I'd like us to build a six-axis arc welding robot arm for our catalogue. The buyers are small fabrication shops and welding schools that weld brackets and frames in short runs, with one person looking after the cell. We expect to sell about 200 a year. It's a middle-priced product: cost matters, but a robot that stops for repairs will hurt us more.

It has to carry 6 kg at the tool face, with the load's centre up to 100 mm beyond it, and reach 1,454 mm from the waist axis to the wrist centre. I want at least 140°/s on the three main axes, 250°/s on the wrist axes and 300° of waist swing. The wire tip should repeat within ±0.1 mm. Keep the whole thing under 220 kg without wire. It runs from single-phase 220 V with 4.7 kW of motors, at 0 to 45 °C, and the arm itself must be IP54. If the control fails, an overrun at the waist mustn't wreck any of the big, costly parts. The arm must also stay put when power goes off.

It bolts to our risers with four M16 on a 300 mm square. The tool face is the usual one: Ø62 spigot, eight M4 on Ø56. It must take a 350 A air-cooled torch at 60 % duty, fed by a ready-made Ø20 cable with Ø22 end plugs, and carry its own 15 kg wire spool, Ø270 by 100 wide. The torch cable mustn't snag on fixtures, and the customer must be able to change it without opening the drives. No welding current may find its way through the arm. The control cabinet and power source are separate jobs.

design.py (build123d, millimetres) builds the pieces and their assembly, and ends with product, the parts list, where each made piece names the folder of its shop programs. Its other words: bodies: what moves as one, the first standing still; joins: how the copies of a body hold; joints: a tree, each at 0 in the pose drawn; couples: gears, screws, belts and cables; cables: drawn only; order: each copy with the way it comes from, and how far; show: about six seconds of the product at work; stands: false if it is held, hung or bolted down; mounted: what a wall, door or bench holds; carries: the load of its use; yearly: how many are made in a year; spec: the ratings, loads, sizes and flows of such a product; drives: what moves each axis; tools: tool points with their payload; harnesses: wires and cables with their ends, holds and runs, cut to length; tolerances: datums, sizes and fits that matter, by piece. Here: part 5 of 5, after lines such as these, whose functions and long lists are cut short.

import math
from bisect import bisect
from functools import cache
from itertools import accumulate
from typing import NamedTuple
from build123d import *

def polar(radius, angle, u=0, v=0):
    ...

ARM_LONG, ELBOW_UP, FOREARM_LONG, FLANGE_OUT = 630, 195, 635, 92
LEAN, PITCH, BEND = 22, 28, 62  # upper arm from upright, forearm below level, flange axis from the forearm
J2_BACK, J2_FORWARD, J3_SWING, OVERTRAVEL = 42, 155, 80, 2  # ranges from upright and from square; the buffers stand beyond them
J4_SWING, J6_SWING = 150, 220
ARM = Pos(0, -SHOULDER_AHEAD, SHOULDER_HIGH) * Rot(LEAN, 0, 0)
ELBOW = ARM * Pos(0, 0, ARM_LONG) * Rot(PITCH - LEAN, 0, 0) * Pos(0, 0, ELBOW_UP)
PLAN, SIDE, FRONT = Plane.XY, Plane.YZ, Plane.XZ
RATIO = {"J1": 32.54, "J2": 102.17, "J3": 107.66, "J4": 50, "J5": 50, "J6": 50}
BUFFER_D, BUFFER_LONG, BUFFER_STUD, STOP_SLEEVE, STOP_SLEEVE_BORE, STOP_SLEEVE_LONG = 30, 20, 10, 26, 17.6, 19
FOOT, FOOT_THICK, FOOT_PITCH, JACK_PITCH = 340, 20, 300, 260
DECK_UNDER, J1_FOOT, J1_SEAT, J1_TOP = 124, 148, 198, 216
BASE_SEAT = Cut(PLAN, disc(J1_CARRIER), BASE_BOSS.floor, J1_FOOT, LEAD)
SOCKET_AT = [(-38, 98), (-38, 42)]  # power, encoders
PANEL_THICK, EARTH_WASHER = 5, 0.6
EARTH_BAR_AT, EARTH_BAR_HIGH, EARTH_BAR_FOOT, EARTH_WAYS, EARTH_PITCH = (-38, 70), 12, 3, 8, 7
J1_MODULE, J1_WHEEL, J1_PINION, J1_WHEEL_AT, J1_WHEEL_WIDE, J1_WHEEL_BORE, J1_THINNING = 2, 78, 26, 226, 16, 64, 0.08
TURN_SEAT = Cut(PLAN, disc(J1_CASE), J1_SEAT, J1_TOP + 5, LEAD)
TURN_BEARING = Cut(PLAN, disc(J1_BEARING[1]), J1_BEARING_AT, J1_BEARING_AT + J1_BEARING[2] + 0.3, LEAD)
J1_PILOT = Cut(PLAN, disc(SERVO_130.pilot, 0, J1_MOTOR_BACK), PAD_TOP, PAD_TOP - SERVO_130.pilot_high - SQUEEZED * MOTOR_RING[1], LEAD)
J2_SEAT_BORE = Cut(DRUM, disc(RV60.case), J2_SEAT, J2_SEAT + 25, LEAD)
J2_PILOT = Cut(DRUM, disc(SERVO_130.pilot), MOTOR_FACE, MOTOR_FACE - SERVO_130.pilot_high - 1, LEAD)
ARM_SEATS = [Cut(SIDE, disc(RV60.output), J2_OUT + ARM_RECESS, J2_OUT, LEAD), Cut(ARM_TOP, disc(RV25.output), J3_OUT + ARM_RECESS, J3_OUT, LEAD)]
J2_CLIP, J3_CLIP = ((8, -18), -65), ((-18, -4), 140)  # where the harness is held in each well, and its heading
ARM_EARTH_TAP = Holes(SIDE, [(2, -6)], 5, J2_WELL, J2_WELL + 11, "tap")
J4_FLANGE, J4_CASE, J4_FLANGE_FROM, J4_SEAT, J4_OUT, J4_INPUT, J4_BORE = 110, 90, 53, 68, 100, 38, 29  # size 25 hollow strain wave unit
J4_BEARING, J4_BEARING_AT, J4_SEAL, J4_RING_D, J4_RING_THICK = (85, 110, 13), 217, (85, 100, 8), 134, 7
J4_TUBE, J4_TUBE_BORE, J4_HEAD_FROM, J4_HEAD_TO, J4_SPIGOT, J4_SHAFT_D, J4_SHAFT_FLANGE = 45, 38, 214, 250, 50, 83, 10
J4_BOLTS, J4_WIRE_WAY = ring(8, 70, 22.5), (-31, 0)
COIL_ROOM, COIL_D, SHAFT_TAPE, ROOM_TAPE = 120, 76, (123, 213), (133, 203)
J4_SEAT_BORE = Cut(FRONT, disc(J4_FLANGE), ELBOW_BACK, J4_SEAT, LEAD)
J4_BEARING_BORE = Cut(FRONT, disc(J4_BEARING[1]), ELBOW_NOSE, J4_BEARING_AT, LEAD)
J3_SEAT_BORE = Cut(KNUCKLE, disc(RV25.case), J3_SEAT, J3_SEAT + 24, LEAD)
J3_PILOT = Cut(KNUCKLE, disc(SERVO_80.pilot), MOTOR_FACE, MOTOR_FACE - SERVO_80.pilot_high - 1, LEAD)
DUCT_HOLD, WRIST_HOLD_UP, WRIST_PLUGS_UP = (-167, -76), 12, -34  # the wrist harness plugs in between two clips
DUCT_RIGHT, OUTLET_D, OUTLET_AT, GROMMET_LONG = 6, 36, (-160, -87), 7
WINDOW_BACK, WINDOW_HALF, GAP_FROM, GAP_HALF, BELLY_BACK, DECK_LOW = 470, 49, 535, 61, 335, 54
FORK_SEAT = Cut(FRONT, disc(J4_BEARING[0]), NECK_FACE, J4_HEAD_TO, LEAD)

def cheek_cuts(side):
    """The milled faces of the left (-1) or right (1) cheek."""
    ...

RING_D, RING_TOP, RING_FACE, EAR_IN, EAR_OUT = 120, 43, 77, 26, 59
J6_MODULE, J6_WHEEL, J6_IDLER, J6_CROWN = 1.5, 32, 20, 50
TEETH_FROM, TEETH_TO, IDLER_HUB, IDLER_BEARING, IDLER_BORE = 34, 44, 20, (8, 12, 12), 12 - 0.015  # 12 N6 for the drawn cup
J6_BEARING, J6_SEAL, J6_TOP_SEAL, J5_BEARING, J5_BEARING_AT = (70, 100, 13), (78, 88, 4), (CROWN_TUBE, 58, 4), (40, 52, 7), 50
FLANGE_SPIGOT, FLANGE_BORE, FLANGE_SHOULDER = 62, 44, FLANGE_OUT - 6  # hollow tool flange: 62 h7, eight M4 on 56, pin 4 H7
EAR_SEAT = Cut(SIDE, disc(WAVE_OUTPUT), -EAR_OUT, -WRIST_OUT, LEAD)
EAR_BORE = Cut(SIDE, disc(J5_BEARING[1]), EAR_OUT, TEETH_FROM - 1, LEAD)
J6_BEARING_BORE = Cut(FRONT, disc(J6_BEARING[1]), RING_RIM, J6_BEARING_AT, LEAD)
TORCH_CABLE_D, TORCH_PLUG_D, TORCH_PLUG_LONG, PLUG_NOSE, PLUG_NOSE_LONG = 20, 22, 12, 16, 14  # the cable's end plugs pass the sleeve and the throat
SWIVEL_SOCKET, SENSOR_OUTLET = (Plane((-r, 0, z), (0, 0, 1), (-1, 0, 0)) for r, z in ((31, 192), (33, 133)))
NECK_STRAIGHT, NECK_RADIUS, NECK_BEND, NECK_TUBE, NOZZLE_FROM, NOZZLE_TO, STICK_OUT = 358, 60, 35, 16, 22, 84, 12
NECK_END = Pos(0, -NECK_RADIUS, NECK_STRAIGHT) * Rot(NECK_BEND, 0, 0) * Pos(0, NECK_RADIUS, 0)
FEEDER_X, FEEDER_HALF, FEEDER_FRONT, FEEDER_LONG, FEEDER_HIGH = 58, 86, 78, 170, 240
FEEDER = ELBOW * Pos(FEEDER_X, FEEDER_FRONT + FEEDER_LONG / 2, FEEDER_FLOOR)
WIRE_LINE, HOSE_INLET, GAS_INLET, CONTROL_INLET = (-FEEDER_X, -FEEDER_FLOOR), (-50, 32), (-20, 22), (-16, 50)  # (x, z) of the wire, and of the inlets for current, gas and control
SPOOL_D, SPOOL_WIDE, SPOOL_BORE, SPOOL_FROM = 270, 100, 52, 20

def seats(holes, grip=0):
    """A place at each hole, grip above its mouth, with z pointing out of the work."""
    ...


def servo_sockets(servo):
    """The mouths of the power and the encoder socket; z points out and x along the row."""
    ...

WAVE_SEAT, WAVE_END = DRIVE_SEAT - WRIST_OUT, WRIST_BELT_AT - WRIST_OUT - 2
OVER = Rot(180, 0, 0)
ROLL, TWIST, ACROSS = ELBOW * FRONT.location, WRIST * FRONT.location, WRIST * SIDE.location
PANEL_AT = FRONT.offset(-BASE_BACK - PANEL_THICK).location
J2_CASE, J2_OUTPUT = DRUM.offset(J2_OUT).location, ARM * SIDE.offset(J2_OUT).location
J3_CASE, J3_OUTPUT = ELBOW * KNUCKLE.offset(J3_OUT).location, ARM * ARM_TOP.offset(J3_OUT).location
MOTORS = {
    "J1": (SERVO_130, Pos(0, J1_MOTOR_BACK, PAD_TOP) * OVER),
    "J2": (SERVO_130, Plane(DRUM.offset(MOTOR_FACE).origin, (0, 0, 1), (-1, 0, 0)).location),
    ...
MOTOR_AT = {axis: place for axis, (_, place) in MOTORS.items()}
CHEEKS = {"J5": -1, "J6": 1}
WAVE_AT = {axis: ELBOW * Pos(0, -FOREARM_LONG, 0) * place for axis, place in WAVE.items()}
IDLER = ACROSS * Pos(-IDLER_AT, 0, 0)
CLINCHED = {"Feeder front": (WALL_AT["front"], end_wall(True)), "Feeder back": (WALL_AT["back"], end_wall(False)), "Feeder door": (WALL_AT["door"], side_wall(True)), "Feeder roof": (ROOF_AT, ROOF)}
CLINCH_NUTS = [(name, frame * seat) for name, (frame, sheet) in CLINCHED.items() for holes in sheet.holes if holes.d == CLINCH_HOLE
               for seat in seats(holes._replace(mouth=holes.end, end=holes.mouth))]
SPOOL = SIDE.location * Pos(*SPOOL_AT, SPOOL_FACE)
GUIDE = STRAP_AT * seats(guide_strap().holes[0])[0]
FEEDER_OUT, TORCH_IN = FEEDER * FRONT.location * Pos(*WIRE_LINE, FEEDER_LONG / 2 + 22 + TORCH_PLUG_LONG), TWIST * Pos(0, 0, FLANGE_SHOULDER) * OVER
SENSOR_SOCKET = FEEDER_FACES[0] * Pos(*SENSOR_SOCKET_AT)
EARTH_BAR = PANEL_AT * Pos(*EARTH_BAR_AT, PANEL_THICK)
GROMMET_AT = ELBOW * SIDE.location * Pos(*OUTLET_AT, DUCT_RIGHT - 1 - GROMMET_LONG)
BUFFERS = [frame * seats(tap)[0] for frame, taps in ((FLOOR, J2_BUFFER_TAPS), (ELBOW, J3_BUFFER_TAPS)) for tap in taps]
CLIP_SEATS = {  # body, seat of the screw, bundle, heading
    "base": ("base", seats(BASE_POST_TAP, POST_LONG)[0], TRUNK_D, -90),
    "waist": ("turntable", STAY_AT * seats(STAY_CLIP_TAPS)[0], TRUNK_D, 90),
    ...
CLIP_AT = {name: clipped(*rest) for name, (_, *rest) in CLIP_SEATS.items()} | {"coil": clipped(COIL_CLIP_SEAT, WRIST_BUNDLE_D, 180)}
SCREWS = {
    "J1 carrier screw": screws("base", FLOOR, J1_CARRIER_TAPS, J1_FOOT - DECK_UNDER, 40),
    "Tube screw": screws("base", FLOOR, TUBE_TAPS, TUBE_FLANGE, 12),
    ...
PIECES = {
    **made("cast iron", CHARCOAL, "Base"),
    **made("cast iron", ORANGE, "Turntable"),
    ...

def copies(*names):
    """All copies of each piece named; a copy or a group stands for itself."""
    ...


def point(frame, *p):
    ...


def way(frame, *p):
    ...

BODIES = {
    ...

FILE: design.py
    "turntable": ["Turntable", "J1 reducer case", "J1 O-ring", "Motor O-ring", "J1 bearing outer-2", "J1 stop pin", "J1 stop buffer", "J1 oil seal", "J1 motor", "Cable stay", "Waist hood", "Trunk clip-2", "Arm clip-1",
                  "J2 reducer case", "J2 O-ring", "J2 stop buffer", "J2 oil seal", "J2 motor", "Shoulder motor cap", "Spool arm", "Spool dish", "Spool spindle", "Spool lid", "Spool lid fastener",
                  "Guide strap", "Wire guide", "Guide eye", "Index plate", "Harness seal-1", "Hose stay", "Hose clip-3"],
    "upper arm": ["Upper arm", "J2 reducer output", "J3 reducer output", "Link dowel-2", "Link dowel-3", "Shoulder bolt ring", "Elbow bolt ring", "Arm spacer", "Shoulder cap", "Elbow cap",
                  "Arm cap washer", "Earth lock washer-3", "Arm clip-2", "Arm clip-3", "Hose clip-1", "Hose clip-2", "Shoulder boot", "Elbow boot", "Shoulder O-ring", "Elbow O-ring"],
    "elbow": ["Elbow housing", "J3 reducer case", "J3 O-ring", "J3 stop buffer", "J3 oil seal", "J3 motor", "Duct spacer", "Duct grommet", "Wrist clip", "Coil clip nut", "Arm clip-4", "Cable cover", "Harness seal-2", "J4 reducer case",
              "J4 bearing outer", "Seal ring", "J4 oil seal", "Belt housing", "J4 motor", "Nut plate", "J4 belt", "Belt lid", "Cable sleeve", "Roll motor cover", "Room tape",
              # The feeder's door is screwed shut; with its two thumb screws out it swings up on the hinges, which are drawn rigid
              "Feeder deck", "Wire feed drive", "Feeder front", "Feeder back", "Feeder side", "Feeder door", "Feeder roof", "Door hinge", "Clinch nut", "Feeder plug",
              "Current bush", "Wire bush", "Sensor socket", "Sensor socket nut", "Hose clip-4", "Hose clip-5"],
    "forearm": ["Forearm", "Roll shaft", "Shaft tape", "Link dowel-4", "J4 stop pin", "J4 reducer output", "J4 bearing inner", "Shaft grommet", "Throat", "Left cover", "Right cover", "J5 motor", "J6 motor", "Motor slide",
                "J5 belt", "J6 belt", "J5 reducer case", "J6 reducer case"],
    "wrist": ["Wrist frame", "J5 reducer output", "J5 bearing outer", "End cap seal", "Idler pin", "Plug washer", "J6 inner oil seal", "J6 bearing outer", "Bearing retainer", "J6 oil seal"],
    "flange": ["Tool flange", "Crown gear", "Crown shim", "J6 bearing inner", "Tool dowel", "Torch adapter", "Collision sensor", "Sensor ring", "Torch swivel",
               "Torch body", "Torch nut", "Torch collar", "Torch air tube", "Torch neck", "Gas nozzle", "Contact tip"],
    "J1 centre gear": ["J1 reducer centre shaft", "Waist wheel", "J1 bearing inner-1", "J1 bearing inner-2"],
    "J1 rotor": ["J1 rotor", "Waist pinion", "J1 end washer"],
    "J2 rotor": ["J2 rotor", "J2 reducer input", "Seal washer-1"],
    "J3 rotor": ["J3 rotor", "J3 reducer input", "Seal washer-2"],
    "J4 input": ["J4 wave generator", "Roll pulley"],
    "J4 rotor": ["J4 rotor", "Roll motor pulley", "J4 end washer"],
    "J5 input": ["J5 wave generator", "Wrist pulley-2"],
    "J5 rotor": ["J5 rotor", "Wrist pulley-1"],
    "J6 idler": ["Twist idler", "Needle bearing"],
    "J6 wheel": ["Twist wheel", "J6 reducer output", "J5 bearing inner", "Wheel dowel"],
    "J6 input": ["J6 wave generator", "Wrist pulley-4"],
    "J6 rotor": ["J6 rotor", "Wrist pulley-3"],
    "swivel": ["Swivel core", "Torch plug"],
    "spool": ["Spool hub", "Wire spool", "Spool nut"],
}


def joint(name, on, frame, moves=None, **more):
    return {"name": name, "type": "hinge", "on": on, "moves": moves or name, "at": point(frame, 0, 0, 0), "axis": way(frame, 0, 0, 1), **more}


def reducer(follows, drive, axis, inner, outer):
    return {"follows": follows, "drive": drive, "ratio": -RATIO[axis], "between": copies(inner, outer), "unit": True}


JOINTS = [
    joint("J1", "base", Pos(0, 0, J1_SEAT), "turntable", range=[-170, 170]),
    joint("J2", "turntable", J2_CASE, "upper arm", range=[-J2_BACK - LEAN, J2_FORWARD - LEAN]),
    joint("J3", "upper arm", J3_CASE, "elbow", range=[-J3_SWING - PITCH + LEAN, J3_SWING - PITCH + LEAN]),
    joint("J4", "elbow", ROLL * Pos(0, 0, J4_BEARING_AT), "forearm", range=[-J4_SWING, J4_SWING]),
    joint("J5", "forearm", ACROSS, "wrist", range=[-105 - BEND, 130 - BEND]),
    joint("J6", "wrist", TWIST * Pos(0, 0, RING_FACE), "flange", range=[-J6_SWING, J6_SWING]),
    joint("J1 centre gear", "turntable", Pos(0, 0, J1_WHEEL_AT)),
    *[joint(f"{axis} rotor", on, MOTOR_AT[axis]) for axis, on in zip(MOTORS, ("turntable", "turntable", "elbow", "elbow", "forearm", "forearm"))],
    joint("J4 input", "elbow", ROLL * Pos(0, 0, J4_SEAT)),
    *[joint(f"{axis} input", "forearm", WAVE_AT[axis] * Pos(0, 0, WAVE_END)) for axis in CHEEKS],
    joint("J6 idler", "wrist", IDLER * Pos(0, 0, TEETH_FROM)),
    joint("J6 wheel", "wrist", ACROSS * Pos(0, 0, J5_BEARING_AT)),
    # The torch cable keeps the swivel's core from turning with the torch. The swivel has no stop: it travels as far as J4 and J6 together
    joint("swivel", "flange", TWIST * Pos(0, 0, 170), range=[-J4_SWING - J6_SWING, J4_SWING + J6_SWING]),
    joint("spool", "turntable", SPOOL * Pos(0, 0, SPOOL_FROM), holds_by=copies("Spool hub", "Spool spindle")),
]
COUPLES = [
    reducer("J1 centre gear", "J1", "J1", "J1 reducer centre shaft", "J1 reducer carrier"),
    {"follows": "J1 rotor", "drive": "J1 centre gear", "ratio": J1_WHEEL / J1_PINION, "between": copies("Waist pinion", "Waist wheel")},
    reducer("J2 rotor", "J2", "J2", "J2 reducer input", "J2 reducer output"),
    {**reducer("J3 rotor", "J3", "J3", "J3 reducer input", "J3 reducer output"), "ratio": RATIO["J3"]},
    reducer("J4 input", "J4", "J4", "J4 wave generator", "J4 reducer output"),
    {"follows": "J4 rotor", "drive": "J4 input", "between": copies("Roll motor pulley", "Roll pulley"), "belt": "J4 belt-1"},
    {**reducer("J5 input", "J5", "J5", "J5 wave generator", "J5 reducer output"), "ratio": RATIO["J5"]},
    {"follows": "J5 rotor", "drive": "J5 input", "between": ["Wrist pulley-1", "Wrist pulley-2"], "belt": "J5 belt-1"},
    {"follows": "J6 idler", "drive": "J6", "ratio": -J6_CROWN / J6_IDLER, "between": copies("Twist idler", "Crown gear")},
    {"follows": "J6 wheel", "drive": "J6 idler", "ratio": -J6_IDLER / J6_WHEEL, "between": copies("Twist wheel", "Twist idler")},
    # The J6 reducer sits in the forearm, so its motor must also turn with J5 to keep the flange still; that share is left out here
    reducer("J6 input", "J6 wheel", "J6", "J6 wave generator", "J6 reducer output"),
    {"follows": "J6 rotor", "drive": "J6 input", "between": ["Wrist pulley-3", "Wrist pulley-4"], "belt": "J6 belt-1"},
]
# Oil seals and grommets are sold with interference and drawn as they sit, and the clinch nuts' knurls are left off
PRESSED = [
    ("J1 bearing inner-1", "J1 reducer centre shaft"), ("J1 bearing inner-2", "J1 reducer centre shaft"),
    ("J1 stop buffer", "J1 stop pin"), ("J1 oil seal", "Turntable"), ("J2 oil seal", "Turntable"),
    ("Link dowel-1", "J1 reducer carrier"), ("Link dowel-2", "J2 reducer output"), ("Link dowel-3", "J3 reducer output"), ("Link dowel-4", "Roll shaft"),
    ("J3 oil seal", "Elbow housing"), ("Duct grommet", "Elbow housing"), ("Shaft grommet", "Roll shaft"), ("J4 bearing inner", "Roll shaft"), ("J4 oil seal", "Seal ring"),
    ("J5 bearing inner", "Twist wheel"), ("End cap seal", "Wrist frame"), ("J6 inner oil seal", "Wrist frame"), ("Needle bearing", "Twist idler"),
    ("J4 stop pin", "Roll shaft"), ("Wheel dowel", "Twist wheel"), ("J6 oil seal", "Bearing retainer"), ("Tool dowel", "Torch adapter"), ("Guide eye", "Wire guide"),
    *[(f"Clinch nut-{k}", name) for k, (name, _) in enumerate(CLINCH_NUTS, 1)],
]
GLUED = [("Harness seal-1", "Waist hood"), ("Harness seal-2", "Cable cover"), ("Shoulder boot", "Upper arm"), ("Elbow boot", "Upper arm"),
         ("Shaft tape", "Roll shaft"), ("Room tape", "Elbow housing"), ("J1 stop pin", "Turntable")]  # the pin with retaining compound
SNAPPED = [("Current bush-1", "Feeder front"), ("Current bush-2", "Feeder back"), ("Wire bush", "Feeder back")]
SEATS = {"Base": [BASE_SEAT], "Turntable": [TURN_SEAT, TURN_BEARING, J1_PILOT, J2_SEAT_BORE, J2_PILOT], "Upper arm": ARM_SEATS,
         "Elbow housing": [J3_SEAT_BORE, J3_PILOT, J4_SEAT_BORE, J4_BEARING_BORE], "Wrist frame": [EAR_SEAT, EAR_BORE, J6_BEARING_BORE],
         "Forearm": [*(cheek_cuts(side)["reducer bore"] for side in (-1, 1)), FORK_SEAT]}


def grade(d):
    """Slip seats have whole sizes; a press seat's size is the middle of its band."""
    return "JS6" if d % 1 else "H7"


def bored(cut):
    """The tolerance of a seat for a reducer, bearing or motor: bored up to 100, and circled beyond. The upper arm's length is calibrated."""
    (u, v, r), = cut.shape
    zone = 0.1 if cut in ARM_SEATS else 0.06 if r > 50 else 0.03 if cut in SEATS["Wrist frame"] else 0.05
    return {"at": list(cut.plane.from_local_coords((u, v + r, (cut.top + cut.floor) / 2))), "size": grade(2 * r), "position": zone, "ra": 1.6}


# ---------------------------------------------------------------- Order of assembly
UP, DOWN, LEFT, RIGHT, BACK = [0, 0, 1], [0, 0, -1], [-1, 0, 0], [1, 0, 0], [0, 1, 0]
AHEAD, BEHIND, ABOVE, OUTWARD = way(ROLL, 0, 0, 1), way(ROLL, 0, 0, -1), way(ELBOW, 0, 0, 1), way(TWIST, 0, 0, 1)


def put(source, travel, *names):
    """One step for each name, or for each tuple of the parts of a unit."""
    return [{"put": copies(*name) if isinstance(name, tuple) else copies(name), "from": source, "travel": travel} for name in names]


def screw_in(*names, only=None, travel=None):
    """One step for the screws of each name that point the same way."""
    order = []
    for name in names:
        ways = {}
        for k, place in enumerate(SCREWS[name].places):
            if only in (None, k):
                ways.setdefault(tuple(round(v, 6) for v in way(place, 0, 0, 1)), []).append(f"{name}-{k + 1}")
        order += [{"put": some, "from": list(source), "travel": travel or SCREWS[name].length + 2} for source, some in ways.items()]
    return order


def aside(group, first, *rest):
    return {"group": group, "steps": [{"put": copies(*first)}, *rest]}


def clinched(name):
    return aside(name, (name,), *[put(way(place, 0, 0, 1), 4, f"Clinch nut-{k}")[0] for k, (sheet, place) in enumerate(CLINCH_NUTS, 1) if sheet == name])


def laid(name):  # an O-ring is stretched into its groove and a slack belt is looped over its pulleys
    return {"put": copies(name), "in_place": "wound"}


def close_clip(name, copy):
    return [*put(way(CLIP_AT[name], 0, 0, 1), 10, copy), *screw_in("Clip screw", only=list(CLIP_SEATS).index(name))]


def buffers(axis, places):
    return [put(way(place, 0, 0, 1), BUFFER_STUD + 2, copy)[0] for place, copy in zip(places, copies(f"{axis} stop buffer"))]


def motor_with(axis, *names):
    return aside(f"{axis} motor", (f"{axis} motor", f"{axis} rotor"), *put(way(MOTOR_AT[axis], 0, 0, 1), 60, *names),
                 *screw_in(f"{axis} shaft screw, thread lock" if MOTORS[axis][0].end_screw else f"{axis} motor screw"))


def rings(axis, k=1):
    return f"{axis} bearing inner-{k}", f"{axis} bearing outer-{k}"


def wave_unit(axis):
    return f"{axis} reducer case", f"{axis} reducer output", f"{axis} wave generator"


ORDER = [
    # Waist; the base is bolted to an open assembly stand, for the screws that go in from below
    {"put": ["Base-1"]}, *screw_in("Base plug", "J1 inlet plug"), *put(UP, 90, "Carrier O-ring"),
    aside("J1 reducer", ("J1 reducer carrier", "J1 reducer case"), laid("J1 O-ring"), *put(DOWN, 20, "Link dowel-1"), *put(UP, 60, rings("J1"), "J1 reducer centre shaft", "Waist wheel"),
          *screw_in("J1 wheel screw"), *put(UP, 20, rings("J1", 2))),
    aside("turntable", ("Turntable",), *screw_in("Fixture hole plug"), *put(DOWN, 80, "@J1 reducer", "J1 stop pin", "J1 stop buffer"), *screw_in("J1 case screw")),
    *put(UP, 90, "@turntable"), *screw_in("J1 carrier screw"), *put(DOWN, 170, "Tube O-ring", "Cable tube"), *screw_in("Tube screw"),
    *put(DOWN, 170, "Tube liner"), *screw_in("Liner screw"), *put(DOWN, 12, "Base spacer"),
    *put(UP, 20, "J1 oil seal", "Motor O-ring", "Cable stay"), *screw_in("Stay screw", "J1 grease plug"),
    motor_with("J1", "Waist pinion", "J1 end washer"), *put(UP, 80, "@J1 motor"), *screw_in("J1 motor screw"),
    # Shoulder
    aside("J2 reducer", ("J2 reducer case", "J2 reducer output"), laid("J2 O-ring"), *put(LEFT, 20, "Link dowel-2")),
    *put(LEFT, 80, "@J2 reducer"), *screw_in("J2 case screw"), *buffers("J2", BUFFERS[:2]), *put([0, -1, 0], 10, "Index plate"),
    motor_with("J2", "J2 reducer input", "Seal washer-1"), *put(RIGHT, 230, "J2 oil seal", "@J2 motor"), *screw_in("J2 motor screw", "J2 grease plug", "Zero gauge stud"),
    aside("upper arm", ("Upper arm",), *put(RIGHT, 20, "Shoulder O-ring", "Elbow O-ring")), *put(LEFT, 100, "@upper arm", "Shoulder bolt ring"), *screw_in("J2 output screw"),
    # Elbow
    aside("J3 reducer", ("J3 reducer case", "J3 reducer output"), laid("J3 O-ring"), *put(LEFT, 20, "Link dowel-3")), motor_with("J3", "J3 reducer input", "Seal washer-2"),
    aside("J4 reducer", wave_unit("J4"), *put(AHEAD, 20, "Roll shaft", "Link dowel-4"), *put(way(ROLL, 0, -1, 0), 12, "J4 stop pin"),
          *[{"put": [screw], "path": [way(ROLL, 0, 0, 24), way(ROLL, u, v, 0)]} for screw, (u, v) in zip(copies("J4 output screw"), J4_BOLTS)], laid("Shaft tape")),
    aside("elbow", ("Elbow housing",), *put(LEFT, 210, "Room tape"), *put(LEFT, 65, "@J3 reducer", "Duct spacer"), *screw_in("J3 case screw"), *buffers("J3", BUFFERS[2:]),
          *put(RIGHT, 100, "J3 oil seal", "@J3 motor"), *screw_in("J3 motor screw", "J3 grease plug"),
          *put(BEHIND, 210, "@J4 reducer"), *screw_in("J4 case screw", "J4 stop screw, thread lock"), *put(AHEAD, 40, rings("J4"), "Seal ring", "J4 oil seal"), *screw_in("Seal ring screw"),
          *put(BEHIND, 40, "Belt housing"), *screw_in("Belt housing screw"), *put(BEHIND, 40, "Nut plate"), *put(AHEAD, 40, ("J4 motor", "J4 rotor")), *screw_in("J4 motor screw", travel=150),
          *put(BEHIND, 40, "Roll motor pulley", "J4 end washer"), *screw_in("J4 shaft screw, thread lock"), laid("J4 belt"), *put(BEHIND, 40, "Roll pulley"), *screw_in("J4 pulley screw"),
          *screw_in("Tension screw, thread lock"), *put(BEHIND, 110, "Belt lid", "Cable sleeve"), *screw_in("Belt lid screw", "Sleeve screw"),
          *put(AHEAD, 140, "Roll motor cover"), *screw_in("Motor cover screw")),
    *put(RIGHT, 50, "@elbow"), *put(LEFT, 100, "Elbow bolt ring"), *screw_in("J3 output screw", "J2 inlet plug", "J3 inlet plug"), *put(LEFT, 100, "Arm spacer"),
    # Forearm; the wrist harness is in the roll shaft, and its plugs pass the forearm's eye
    *put(AHEAD, 40, "Shaft grommet", "Forearm"), *screw_in("Forearm screw"),
    motor_with("J5", "Motor slide-1"), *put(LEFT, 160, "@J5 motor"), motor_with("J6", "Motor slide-2"), *put(RIGHT, 160, "@J6 motor"), *screw_in("J5 slide screw", "J6 slide screw"),
    # Harness
    *close_clip("base", "Trunk clip-1"), *close_clip("waist", "Trunk clip-2"), *close_clip("hood", "Arm clip-1"), *put(LEFT, 100, "Earth lock washer-3"), *screw_in("Arm earth screw"),
    *close_clip("shoulder", "Arm clip-2"), *close_clip("elbow", "Arm clip-3"), *close_clip("duct", "Arm clip-4"), *put(RIGHT, 12, "Duct grommet"),
    *put(LEFT, 60, "Wrist clip-2", "Coil clip nut"), *screw_in("Coil clip screw"), *close_clip("wrist", "Wrist clip-1"),
    aside("panel", ("Connector panel",), *put(BACK, 20, "Power socket", "Encoder socket"), *screw_in("Socket screw"),
          *put([0, -1, 0], 20, "Earth bar", "Earth lock washer-1", "Earth lock washer-2", "Board spacer", "Battery board"), *screw_in("Earth screw", "Board screw")),
    *put(BACK, 50, "@panel"), *screw_in("Panel screw"), *put(BACK, 10, "Hatch gasket", "Battery hatch"), *screw_in("Hatch screw"),
    *put(DOWN, 20, "Floor mat", "Floor plate"), *screw_in("Floor plate screw"), *put(AHEAD, 240, "Throat"), *screw_in("Throat screw"),
    # Wrist
    aside("idler", ("Twist idler",), *put(RIGHT, 15, "Needle bearing")),
    aside("spindle", ("Crown gear",), *put(OUTWARD, 20, "Crown shim", rings("J6"), "Tool flange"), *screw_in("Crown screw")),
    aside("wrist", ("Wrist frame",), *put(OUTWARD, 70, "J6 inner oil seal", "@idler"), *put(RIGHT, 40, "Idler pin"), *put(way(TWIST, 0, 0, -1), 10, "Plug washer"), *screw_in("J6 grease plug")),
    *put(AHEAD, 130, "@wrist"), *put(LEFT, 50, wave_unit("J5")), *screw_in("J5 case screw", "J5 output screw"), *put(RIGHT, 80, "End cap seal"),
    aside("wheel", ("Twist wheel",), *put(RIGHT, 30, rings("J5"), "Wheel dowel")),
    aside("J6 reducer", wave_unit("J6"), *put(LEFT, 30, "@wheel"), *screw_in("J6 wheel screw")),
    *put(RIGHT, 70, "@J6 reducer"), *screw_in("J6 case screw"),
    # Wheel and idler are now in mesh: the pin is turned from between the ears and locked from below, and only then is the crown gear's shim chosen
    *screw_in("Idler set screw, thread lock", travel=32), *put(OUTWARD, 40, "@spindle", "Bearing retainer", "J6 oil seal"), *screw_in("Retainer screw"),
    # The set screws are only started here, and tightened on the keys once the pulleys are in line
    *[aside(f"pulley {k + 1}", (f"Wrist pulley-{k + 1}",), *screw_in(f"J{5 + k // 2} set screw", only=k % 2)) for k in range(4)],
    *put(LEFT, 25, "@pulley 1", "@pulley 2"), *put(RIGHT, 25, "@pulley 3", "@pulley 4"), laid("J5 belt"), laid("J6 belt"),
    # Covers
    *put(LEFT, 80, "Left cover", "Shoulder boot", "Elbow boot", "Shoulder cap", "Elbow cap", "Arm cap washer", "Cable cover"), *put(RIGHT, 90, "Right cover", "Shoulder motor cap"), *put(BACK, 260, "Waist hood"),
    *screw_in("Forearm cover screw", "Arm cap screw", "Cable cover screw", "Motor cap screw", "Hood screw"),
    *put(LEFT, 6, "Harness seal-1"), *put(way(ELBOW, 0, 0, -1), 6, "Harness seal-2"),
    # Welding equipment
    *map(clinched, CLINCHED),
    aside("feeder", ("Feeder deck",), *put(ABOVE, 20, "Wire feed drive"), *screw_in("Feed drive screw"), *put(AHEAD, 60, "@Feeder front"), *put(BEHIND, 70, "@Feeder back"),
          *put(AHEAD, 40, "Current bush-1", "Sensor socket"), *put(BEHIND, 12, "Sensor socket nut"), *put(BEHIND, 55, "Current bush-2", "Wire bush"),
          *screw_in("Wall screw"), *put(RIGHT, 50, "Feeder side"), *put(LEFT, 50, "@Feeder door"), *put(ABOVE, 20, "@Feeder roof", "Door hinge"),
          *screw_in("Side screw", "Roof screw", "Roof hinge screw", "Door hinge screw", "Door screw")),
    *put(BEHIND, 90, "@feeder"), *screw_in("Deck screw"), *put(AHEAD, 20, "Feeder plug"),
    aside("spool holder", ("Spool arm",), *put(RIGHT, 60, "Spool dish", ("Spool spindle", "Spool hub")), *put(LEFT, 170, "Guide strap"), *screw_in("Spindle screw"), *put(UP, 20, ("Wire guide", "Guide eye"))),
    *put(RIGHT, 30, "@spool holder"), *screw_in("Spool arm screw"), *put(RIGHT, 130, "Wire spool", "Spool nut", "Spool lid", "Spool lid fastener"),
    aside("adapter", ("Torch adapter",), *put(way(TWIST, 0, 0, -1), 12, "Tool dowel")),
    *put(OUTWARD, 20, "@adapter"), *screw_in("Adapter screw"),
    # The torch cable is pushed out through the sensor and screwed into the swivel's core, and the swivel then into the sensor
    *put(OUTWARD, 30, ("Collision sensor", "Sensor ring")), *screw_in("Sensor screw"),
    aside("swivel", ("Torch swivel", "Swivel core"), *put(way(TORCH_IN, 0, 0, 1), 20, "Torch plug")), *put(OUTWARD, 70, "@swivel"),
    *put(OUTWARD, 20, ("Torch body", "Torch nut", "Torch collar", "Torch air tube", "Torch neck", "Gas nozzle", "Contact tip")),
    *put(BACK, 10, "Hose stay"), *screw_in("Hose stay screw"), *close_clip("hose low", "Hose clip-1"), *close_clip("hose high", "Hose clip-2"), *close_clip("hose stay", "Hose clip-3"),
    *close_clip("fan", "Hose clip-4"), *close_clip("tongue", "Hose clip-5"),
]

PHASES = {"J1": ("AWG16", 7.5), "J2": ("AWG16", 7.5), "J3": ("AWG18", 5.2), "J4": ("AWG20", 2.6), "J5": ("AWG22", 1.3), "J6": ("AWG22", 1.3)}  # wire, amps
BRAKE_AMPS = {"J1": 0.8, "J2": 0.8, "J3": 0.45, "J4": 0.3, "J5": 0.25, "J6": 0.25}


def end_at(copy, by, frame, **more):
    return {"on": copy, "by": by, "at": point(frame, 0, 0, 0), "out": way(frame, 0, 0, 1), "row": way(frame, 1, 0, 0), **more}


def socket_end(copy, at, names):
    back = PANEL_AT * Pos(*at, 14)
    return end_at(copy, "ferrule", back, pins={str(name): point(back, 6 * (k // 4) - 27, 6 * (k % 4) - 9, 0) for k, name in enumerate(names)})


def motor_ends(*axes, **more):
    return {f"{axis} {name}": end_at(f"{axis} motor-1", plug, MOTOR_AT[axis] * mouth.location, keyed="axis number on the plug", **({"amps": 23} if "Mega" in plug else {}), **more)
            for axis in axes for name, plug, mouth in zip(("power", "encoder"), MOTORS[axis][0].plugs, servo_sockets(MOTORS[axis][0]))}


def wrist_plugs(up, other):
    """One half of the two plug pairs under the cable cover."""
    return {f"wrist {name}": {"by": plug, "body": "elbow", "at": point(ELBOW, x, DUCT_HOLD[0], WRIST_PLUGS_UP), "out": way(ELBOW, 0, 0, up), "row": AHEAD, "mates": f"{other}.wrist {name}"}
            for name, plug, x in (("power", "Micro-Fit 2x6", -183), ("encoders", "Micro-Fit 2x7", -173))}


def clip_holds(**clips):
    return {name: {"by": copy, "at": point(CLIP_AT[name], 0, 0, 0), "along": way(CLIP_AT[name], 1, 0, 0)} for name, copy in clips.items()}


def braided(*via):
    return {"via": list(via), "cover": "braid"}


def sleeved(*via):
    """A run that is in the open or moves, in a closed sleeve against spatter and chafing."""
    return {"via": list(via), "cover": "sleeve"}


def motor_cores(axis):
    """Net, wire and amps of each pin of a motor's power plug."""
    gauge, amps = PHASES[axis]
    brake = gauge if "Mega" in MOTORS[axis][0].plugs[0] else "AWG24"
    cores = [(f"{axis} U", gauge, "red", amps), (f"{axis} V", gauge, "white", amps), (f"{axis} W", gauge, "black", amps), ("PE", gauge, "green-yellow", 0),
             (f"{axis} brake", brake, "brown", BRAKE_AMPS[axis]), ("brake 0V", brake, "blue", BRAKE_AMPS[axis])]
    return [(net, f"{size} flex PTFE {colour}", current) for net, size, colour, current in cores]


def motor_wires(axis, sources, plug, first=1):
    return [[net, source, f"{plug}.{pin}", *wire] for pin, (source, (net, *wire)) in enumerate(zip(sources, motor_cores(axis)), first)]


def panel_pins(k):
    """The phases take the socket's first 18 contacts, heaviest first, and the brakes the next 12; every earth goes to the bar."""
    return [*(f"power.{3 * k + pin}" for pin in (1, 2, 3)), f"earth.{k + 1}", *(f"power.{2 * k + pin}" for pin in (19, 20))]


def encoder_cable(axis, start, end, start_pin=1, end_pin=1, count=7):
    """Each encoder has its own driver's 5 V; the screen's drain wire is the fifth core, and the back-up pair comes last."""
    k = axis[1]
    cores = [(f"+5V{k}", "red", 0.09), ("GND", "black", 0.09), (f"SD{k}+", "blue", 0.01), (f"SD{k}-", "violet", 0.01), ("SCREEN", "white", 0), ("VBAT", "brown", 0.001), ("GND", "grey", 0.001)]
    return {"kind": f"{count}x0.08 screened robot cable, twisted pairs and drain wire", "d": 4.2, "from": start, "to": end,
            "cores": [[net, str(start_pin + n), str(end_pin + n), colour, amps] for n, (net, colour, amps) in enumerate(cores[:count])]}


MAIN_AXES = ("J1", "J2", "J3", "J4")
ARM_HARNESS = {
    "name": "Arm", "after": "J6 slide screw-1",
    "ends": {"power": socket_end("Power socket-1", SOCKET_AT[0], [*range(1, 31), "PE"]),
             "earth": end_at("Earth bar-1", "ferrule", EARTH_BAR * Pos(0, 0, EARTH_BAR_HIGH),
                             pins={str(k + 1): point(EARTH_BAR, EARTH_PITCH * (k - (EARTH_WAYS - 1) / 2), 0, EARTH_BAR_HIGH) for k in range(EARTH_WAYS)}),
             "arm earth": {"on": "Arm earth screw-1", "by": "ring M5", "at": point(ARM * seats(ARM_EARTH_TAP)[0], 0, 0, EARTH_WASHER), "out": way(ARM, 0, *polar(-1, J2_CLIP[1])), "row": LEFT},
             **{f"{axis} board": {"board": "Battery board-1", "ref": axis, "keyed": "each axis has a housing of its own"} for axis in MOTORS},
             **motor_ends(*MAIN_AXES), **wrist_plugs(-1, "Wrist")},
    "holds": {**clip_holds(base="Trunk clip-1", waist="Trunk clip-2", hood="Arm clip-1", shoulder="Arm clip-2", elbow="Arm clip-3", duct="Arm clip-4"),
              "branch": {"at": [-62, 108, 56], "along": [0.7, 0.7, 0]},
              "outlet": {"by": "Duct grommet-1", "at": point(GROMMET_AT, 0, 0, GROMMET_LONG / 2), "along": RIGHT}},
    "runs": [["power", 200, [10, 150, 98], "branch"], ["earth", 200, [5, 155, 72], "branch"], *[[f"{axis} board", length, "branch"] for axis, length in zip(MOTORS, (160, 160, 180, 180, 195, 195))], braided("branch", 115, "base"),
             # J1 turns a loose, greased coil round its axis
             sleeved("base", 880, *[[*polar(r, a), 30] for r, a in ((112, 225), (118, 270), (116, 315), (108, 0), (88, 45))], [12, 48, 62], [0, 0, 125], [0, 0, 270], "waist"),
             ["waist", 90, "J1 power"], ["waist", 95, "J1 encoder"],
             braided("waist", 215, [12, -18, 378], [42, -62, 391], [85, -86, 391], "J2 power"), ["waist", 235, [10, -14, 388], [42, -62, 410], [85, -86, 412], "J2 encoder"],
             braided("waist", 108, [-14, -1, 377], "hood"), sleeved("hood", 430, [-130, 30, 385], [-190, 20, 340], [-196, -70, 325], "shoulder"),
             braided("shoulder", 690, point(ARM, -175, -20, 70), point(ARM, -178, 0, 300), point(ARM, -145, 12, 560), "elbow"), sleeved("elbow", 310, point(ELBOW, -180, -130, -195), "duct"),
             ["shoulder", 115, point(ARM, -163, -20, 42), "arm earth"],
             braided("duct", 225, point(ELBOW, -135, -185, -36), point(ELBOW, -60, -163, -76), "outlet"),
             sleeved("outlet", 155, "J3 power"), sleeved("outlet", 195, "J3 encoder"), sleeved("outlet", 70, "J4 power"), sleeved("outlet", 76, "J4 encoder"),
             ["duct", 38, "wrist power"], ["duct", 33, "wrist encoders"]],
    "wires": [*(wire for k, axis in enumerate(MAIN_AXES) for wire in motor_wires(axis, panel_pins(k), f"{axis} power")),
              *(wire for k, axis in enumerate(CHEEKS) for wire in motor_wires(axis, panel_pins(k + 4), "wrist power", 6 * k + 1)),
              ["PE", "earth.7", "arm earth.1", "AWG18 flex PTFE green-yellow"], ["PE", "power.PE", "earth.8", "2.5 mm2 green-yellow"]],
    "cables": [*(encoder_cable(axis, f"{axis} board", f"{axis} encoder") for axis in MAIN_AXES),
               *(encoder_cable(axis, f"{axis} board", "wrist encoders", end_pin=7 * k + 1) for k, axis in enumerate(CHEEKS))],
}
WRIST_HARNESS = {
    "name": "Wrist", "after": "Arm spacer-1",
    "ends": {**wrist_plugs(1, "Arm"), **motor_ends(*CHEEKS, after="J6 slide screw-1")},
    "holds": {**clip_holds(wrist="Wrist clip-1", coil="Wrist clip-2"), "shaft": {"by": "Shaft grommet-1", "at": point(ROLL, *J4_WIRE_WAY, J4_HEAD_FROM + 4), "along": AHEAD}},
    "runs": [["wrist power", 43, "wrist"], ["wrist encoders", 37, "wrist"],
             sleeved("wrist", 90, "coil", 575, *[point(ROLL, *polar(COIL_D / 2, 90 - 45 * k), 144 + 3.4 * k) for k in range(14)], "shaft"),
             braided("shaft", 225, point(ELBOW, -28, -300, -16), point(ELBOW, 0, -345, -30), point(ELBOW, 32, -365, -5), "J5 power"),
             ["shaft", 255, point(ELBOW, -30, -305, -14), point(ELBOW, 0, -362, -28), point(ELBOW, 44, -372, -2), "J5 encoder"],
             braided("shaft", 160, "J6 power"), ["shaft", 158, "J6 encoder"]],
    "wires": [wire for k, axis in enumerate(CHEEKS) for wire in motor_wires(axis, [f"wrist power.{6 * k + pin}" for pin in range(1, 7)], f"{axis} power")],
    "cables": [encoder_cable(axis, "wrist encoders", f"{axis} encoder", 7 * k + 1) for k, axis in enumerate(CHEEKS)],
}
ENCODER_LINK = {
    "name": "Encoder link", "after": "Board screw-1",
    "ends": {"socket": socket_end("Encoder socket-1", SOCKET_AT[1], range(1, 31)), "board": {"board": "Battery board-1", "ref": "J7"}},
    "runs": [["socket", 185, [10, 160, 32], "board"]],
    "cables": [encoder_cable(axis, "socket", "board", 5 * k + 1, 5 * k + 1, 5) for k, axis in enumerate(MOTORS)],
}
WELD_IN, GAS_IN, CONTROL_IN, WIRE_IN = (FEEDER * FRONT.location * Pos(*at, -FEEDER_LONG / 2 - out) * OVER for at, out in ((HOSE_INLET, 40), (GAS_INLET, 24), (CONTROL_INLET, 14), (WIRE_LINE, 16)))
WELD_AMPS = 270  # 350 A at 60 % duty
TORCH_CABLE = {  # bought ready made, with its two end plugs
    "name": "Torch cable",
    "ends": {"feeder": end_at("Feeder plug-1", "fitting", FEEDER_OUT), "torch": end_at("Torch plug-1", "fitting", TORCH_IN)},
    "runs": [["feeder", 770, point(ROLL, 0, 0, 100), point(ROLL, 0, 0, WINDOW_BACK), point(ROLL, 0, 12, FOREARM_LONG - 25), "torch"]],
    "cables": [{"kind": "black hollow-wrist torch hose, 350 A: liner, gas way, copper strands and sensor pair in one jacket", "d": TORCH_CABLE_D, "from": "feeder", "to": "torch", "amps": WELD_AMPS}],
}


def sensor_lead(name, start, end, *way_there, **more):
    """A stretch of the collision sensor's pair."""
    return {"name": name, "ends": {"start": start, "end": end}, "runs": [["start", *way_there, "end"]], **more,
            "cables": [{"kind": "2x0.25 cable", "d": 3.6, "from": "start", "to": "end", "cores": [["sensor 24V", "1", "1", "brown", 0.02], ["sensor out", "2", "2", "white", 0.02]]}]}


SENSOR_LEADS = [
    sensor_lead("Feeder link", end_at("Wire feed drive-1", "lead", FEEDER * Pos(42, -12, 34)), end_at("Sensor socket-1", "solder", SENSOR_SOCKET * Pos(0, 0, -10) * OVER), 180, after="Wall screw-1"),
    sensor_lead("Torch cable tail", end_at("Feeder plug-1", "lead", FEEDER_OUT * Pos(0, TORCH_PLUG_D / 2, -TORCH_PLUG_LONG / 2) * Rot(-90, 0, 0)),
                end_at("Sensor socket-1", "M12 4", SENSOR_SOCKET * Pos(0, 0, 13)), 190),
    sensor_lead("Sensor lead", end_at("Sensor ring-1", "lead", TWIST * SENSOR_OUTLET.location), end_at("Torch swivel-1", "M8 3", TWIST * SWIVEL_SOCKET.location, exit=way(TWIST, 0, 0, -1), row=way(TWIST, 0, 1, 0)), 65),
]
# The hose is clamped last on the turntable's stay, and hangs from it 450 mm from the axis, beyond the foot, the sockets and their plugs.
# From there it goes on outside the product to the power source, in a free bight of 3 m beside the cell's riser, which takes J1's travel
WELDING_HOSE = {
    "name": "Welding hose",
    "ends": {"weld": end_at("Wire feed drive-1", "screw", WELD_IN), "gas": end_at("Wire feed drive-1", "fitting", GAS_IN), "control": end_at("Wire feed drive-1", "M17 6", CONTROL_IN),
             "supply": {"by": "open", "body": "turntable", "at": [-244, 385, 75], "out": [0, -0.2, 1]}},
    "holds": clip_holds(**{"hose high": "Hose clip-2", "hose low": "Hose clip-1", "hose stay": "Hose clip-3", "fan": "Hose clip-4", "tongue": "Hose clip-5"}),
    "runs": [["weld", 94, "fan"], ["gas", 115, "fan"], ["control", 85, "fan"],
             # An open glass braid keeps spatter off and lets the air cool the lead
             braided("fan", 36, "tongue", 1000, point(ELBOW, 0, 550, -160), point(ELBOW, -45, 450, -290), point(ELBOW, -110, 250, -225), point(ARM, -150, 95, 565), "hose high", 224, "hose low",
                     760, [-210, -120, 510], [-255, -100, 360], [-270, -40, 255], [-258, 60, 240], [-242, 140, 278], "hose stay", 300, "supply")],
    "cables": [{"kind": "1x70 flex welding cable H01N2-E", "d": 15.5, "from": "weld", "to": "supply", "cores": [["weld+", "1", "1", "black", WELD_AMPS]]},
               {"kind": "black PTFE hose 6x4", "d": 6, "from": "gas", "to": "supply"},
               {"kind": "6x0.75 robot cable", "d": 7.6, "from": "control", "to": "supply",
                "cores": [[net, str(pin), str(pin + 1), colour, amps] for pin, (net, colour, amps) in enumerate(
                    (("feed+", "red", 3.4), ("feed-", "black", 3.4), ("valve 24V", "yellow", 0.4), ("valve 0V", "blue", 0.4), ("sensor 24V", "brown", 0.02), ("sensor out", "white", 0.02)), 1)]}],
}

product = {
    "name": "Six-axis arc welding robot arm",
    "yearly": 200,
    "pieces": PIECES,
    "bodies": {body: copies(*names) + [f"{name}-{k + 1}" for name, kind in SCREWS.items() for k, on in enumerate(kind.bodies) if on == body] for body, names in BODIES.items()},
    "joins": [[*copies(*pair), how] for how, pairs in (("press", PRESSED), ("glue", GLUED), ("snap", SNAPPED)) for pair in pairs]
    + [[copy, *join] for copy in copies("Spool lid fastener") for join in (("Spool lid-1", "press"), ("Spool dish-1", "snap"))],
    "joints": JOINTS,
    "couples": COUPLES,
    "drives": [{"joint": axis, "by": copies(f"{axis} motor", f"{axis} rotor"), "rated": rated, "peak": peak, "speed": speed, "brake": True, **({"with": "J5"} if axis == "J6" else {})}
               for axis, rated, peak, speed in (("J1", 490, 1225, 175), ("J2", 590, 1500, 160), ("J3", 245, 612, 185), ("J4", 51, 127, 294), ("J5", 18, 44, 294), ("J6", 15, 30, 427))],
    "tools": [{"on": "Tool flange-1", "at": point(TWIST, 0, 0, FLANGE_OUT), "payload_kg": 6}],
    # Electrics. The cabinet (left out) runs on 220 V; it holds six servo drivers, the brake relays and the two-channel stop relay,
    # which cuts the drivers, drops the brakes and ends the arc when a stop button, the fence switch or the collision sensor opens.
    #   220 V three-phase from drivers 1 to 6: power socket, Arm harness (and Wrist harness), pins 1 to 3 of each motor's power plug.
    #       J1 and J2 7.5 A (22 A peak) on 40 A and 23 A contacts, J3 5.2 A (16 A) on 16 A and 28 A, J4 2.6 A (8 A) on 16 A and 14 A, J5 and J6 1.3 A (4 A) on 10 A and 5 A.
    #   Earth: the socket's leading PE contact, the earth bar on the panel, and from there pin 4 of each motor and the upper arm.
    #   24 V 3 A from the brake relays: the same way as the phases, pins 5 and 6.
    #   5 V 0.1 A and an RS-485 pair from each driver's encoder input: encoder socket, Encoder link, battery board, harnesses, encoder plug.
    #       Each screen goes through from its driver to its motor, and is earthed at the panel by the board's spacers.
    #   3.6 V 0.2 mA from the battery board's cells: the same six screened cables.
    #   Welding current 350 A and gas: Welding hose, feed drive, Torch cable, swivel, torch. 24 V 4 A for feed motor and valve: Welding hose.
    #       Feed drive and swivel are sold with their live parts insulated from their mounting faces, and nylon bushes keep the drive's studs off the feeder's walls.
    #       The wire is live back to the spool: conduit, wire guide, spool, hub and cover are plastic or ceramic, so that no welding current reaches the earthed frame.
    #   24 V 20 mA of the collision sensor: Welding hose, feed drive, Feeder link, socket, the Torch cable's tail and pair, the swivel's slip rings, Sensor lead.
    "harnesses": [ARM_HARNESS, WRIST_HARNESS, ENCODER_LINK, TORCH_CABLE, *SENSOR_LEADS, WELDING_HOSE],
    "cables": [{"d": 7, "finish": "dark grey plastic",  # the welding wire's plastic Bowden conduit, 1.7 m long for a span of 1.4 m at most
                "through": [["turntable", point(GUIDE, 0, 0, 26), UP], ["turntable", [170, 220, 920], [-0.3, 0.8, 0.5]], ["turntable", [70, 520, 1200], [-0.1, 0, 1]],
                            ["elbow", point(WIRE_IN, 10, 60, 430), way(WIRE_IN, 0, -0.4, -0.9)], ["elbow", point(WIRE_IN, 0, 0, 0), AHEAD]]}],
    "order": ORDER,

    "show": [{"move": {"J2": -14, "J3": -10, "J5": -50}, "seconds": 0.9},
             {"move": {"J1": -32, "J2": 6, "J3": -8, "J4": 45, "J5": -5, "J6": -115, "swivel": 70}, "seconds": 1.2},
             *[{"move": {"J1": -32 + 8 * k, "J2": 6 + 0.6 * (-1) ** k, "J3": -8 - 0.8 * (-1) ** k, "J4": 45 - 11.25 * k, "J6": -115 + 28.75 * k, "swivel": 70 - 17.5 * k, "spool": 15 * k}, "seconds": 0.35, "steady": True}
               for k in range(1, 9)],
             {"move": {"J1": 20, "J2": -20, "J3": -18, "J4": 0, "J5": -60, "J6": 0, "swivel": 0}, "seconds": 0.9},
             {"move": {"J1": 0, "J2": 0, "J3": 0, "J5": 0}, "seconds": 1}],
    "carries": [{"on": ["Feeder deck-1"], "newtons": 150}, {"on": ["Spool hub-1"], "newtons": 200}],
    "tolerances": {name: {"general": "ISO 2768-mK", "features": [bored(cut) for cut in cuts]} for name, cuts in SEATS.items()},
    "stands": False,
    "mounted": ["Base-1"],
    "spec": {"grams": 174000, "volts": 220, "watts": 4700, "ip": 54, "celsius": [0, 45], "mates": [["Base-1", f"holes {FOOT_PITCH}"], ["Tool flange-1", "PCD 56"]],
             "flows": [{"of": "argon and CO2 shielding gas", "bar": 0.2, "in": point(TWIST, 0, 0, FLANGE_SHOULDER + 3), "out": point(TWIST * NECK_END, 5.5, 0, NOZZLE_TO - 5), "bore": 2}]},
}
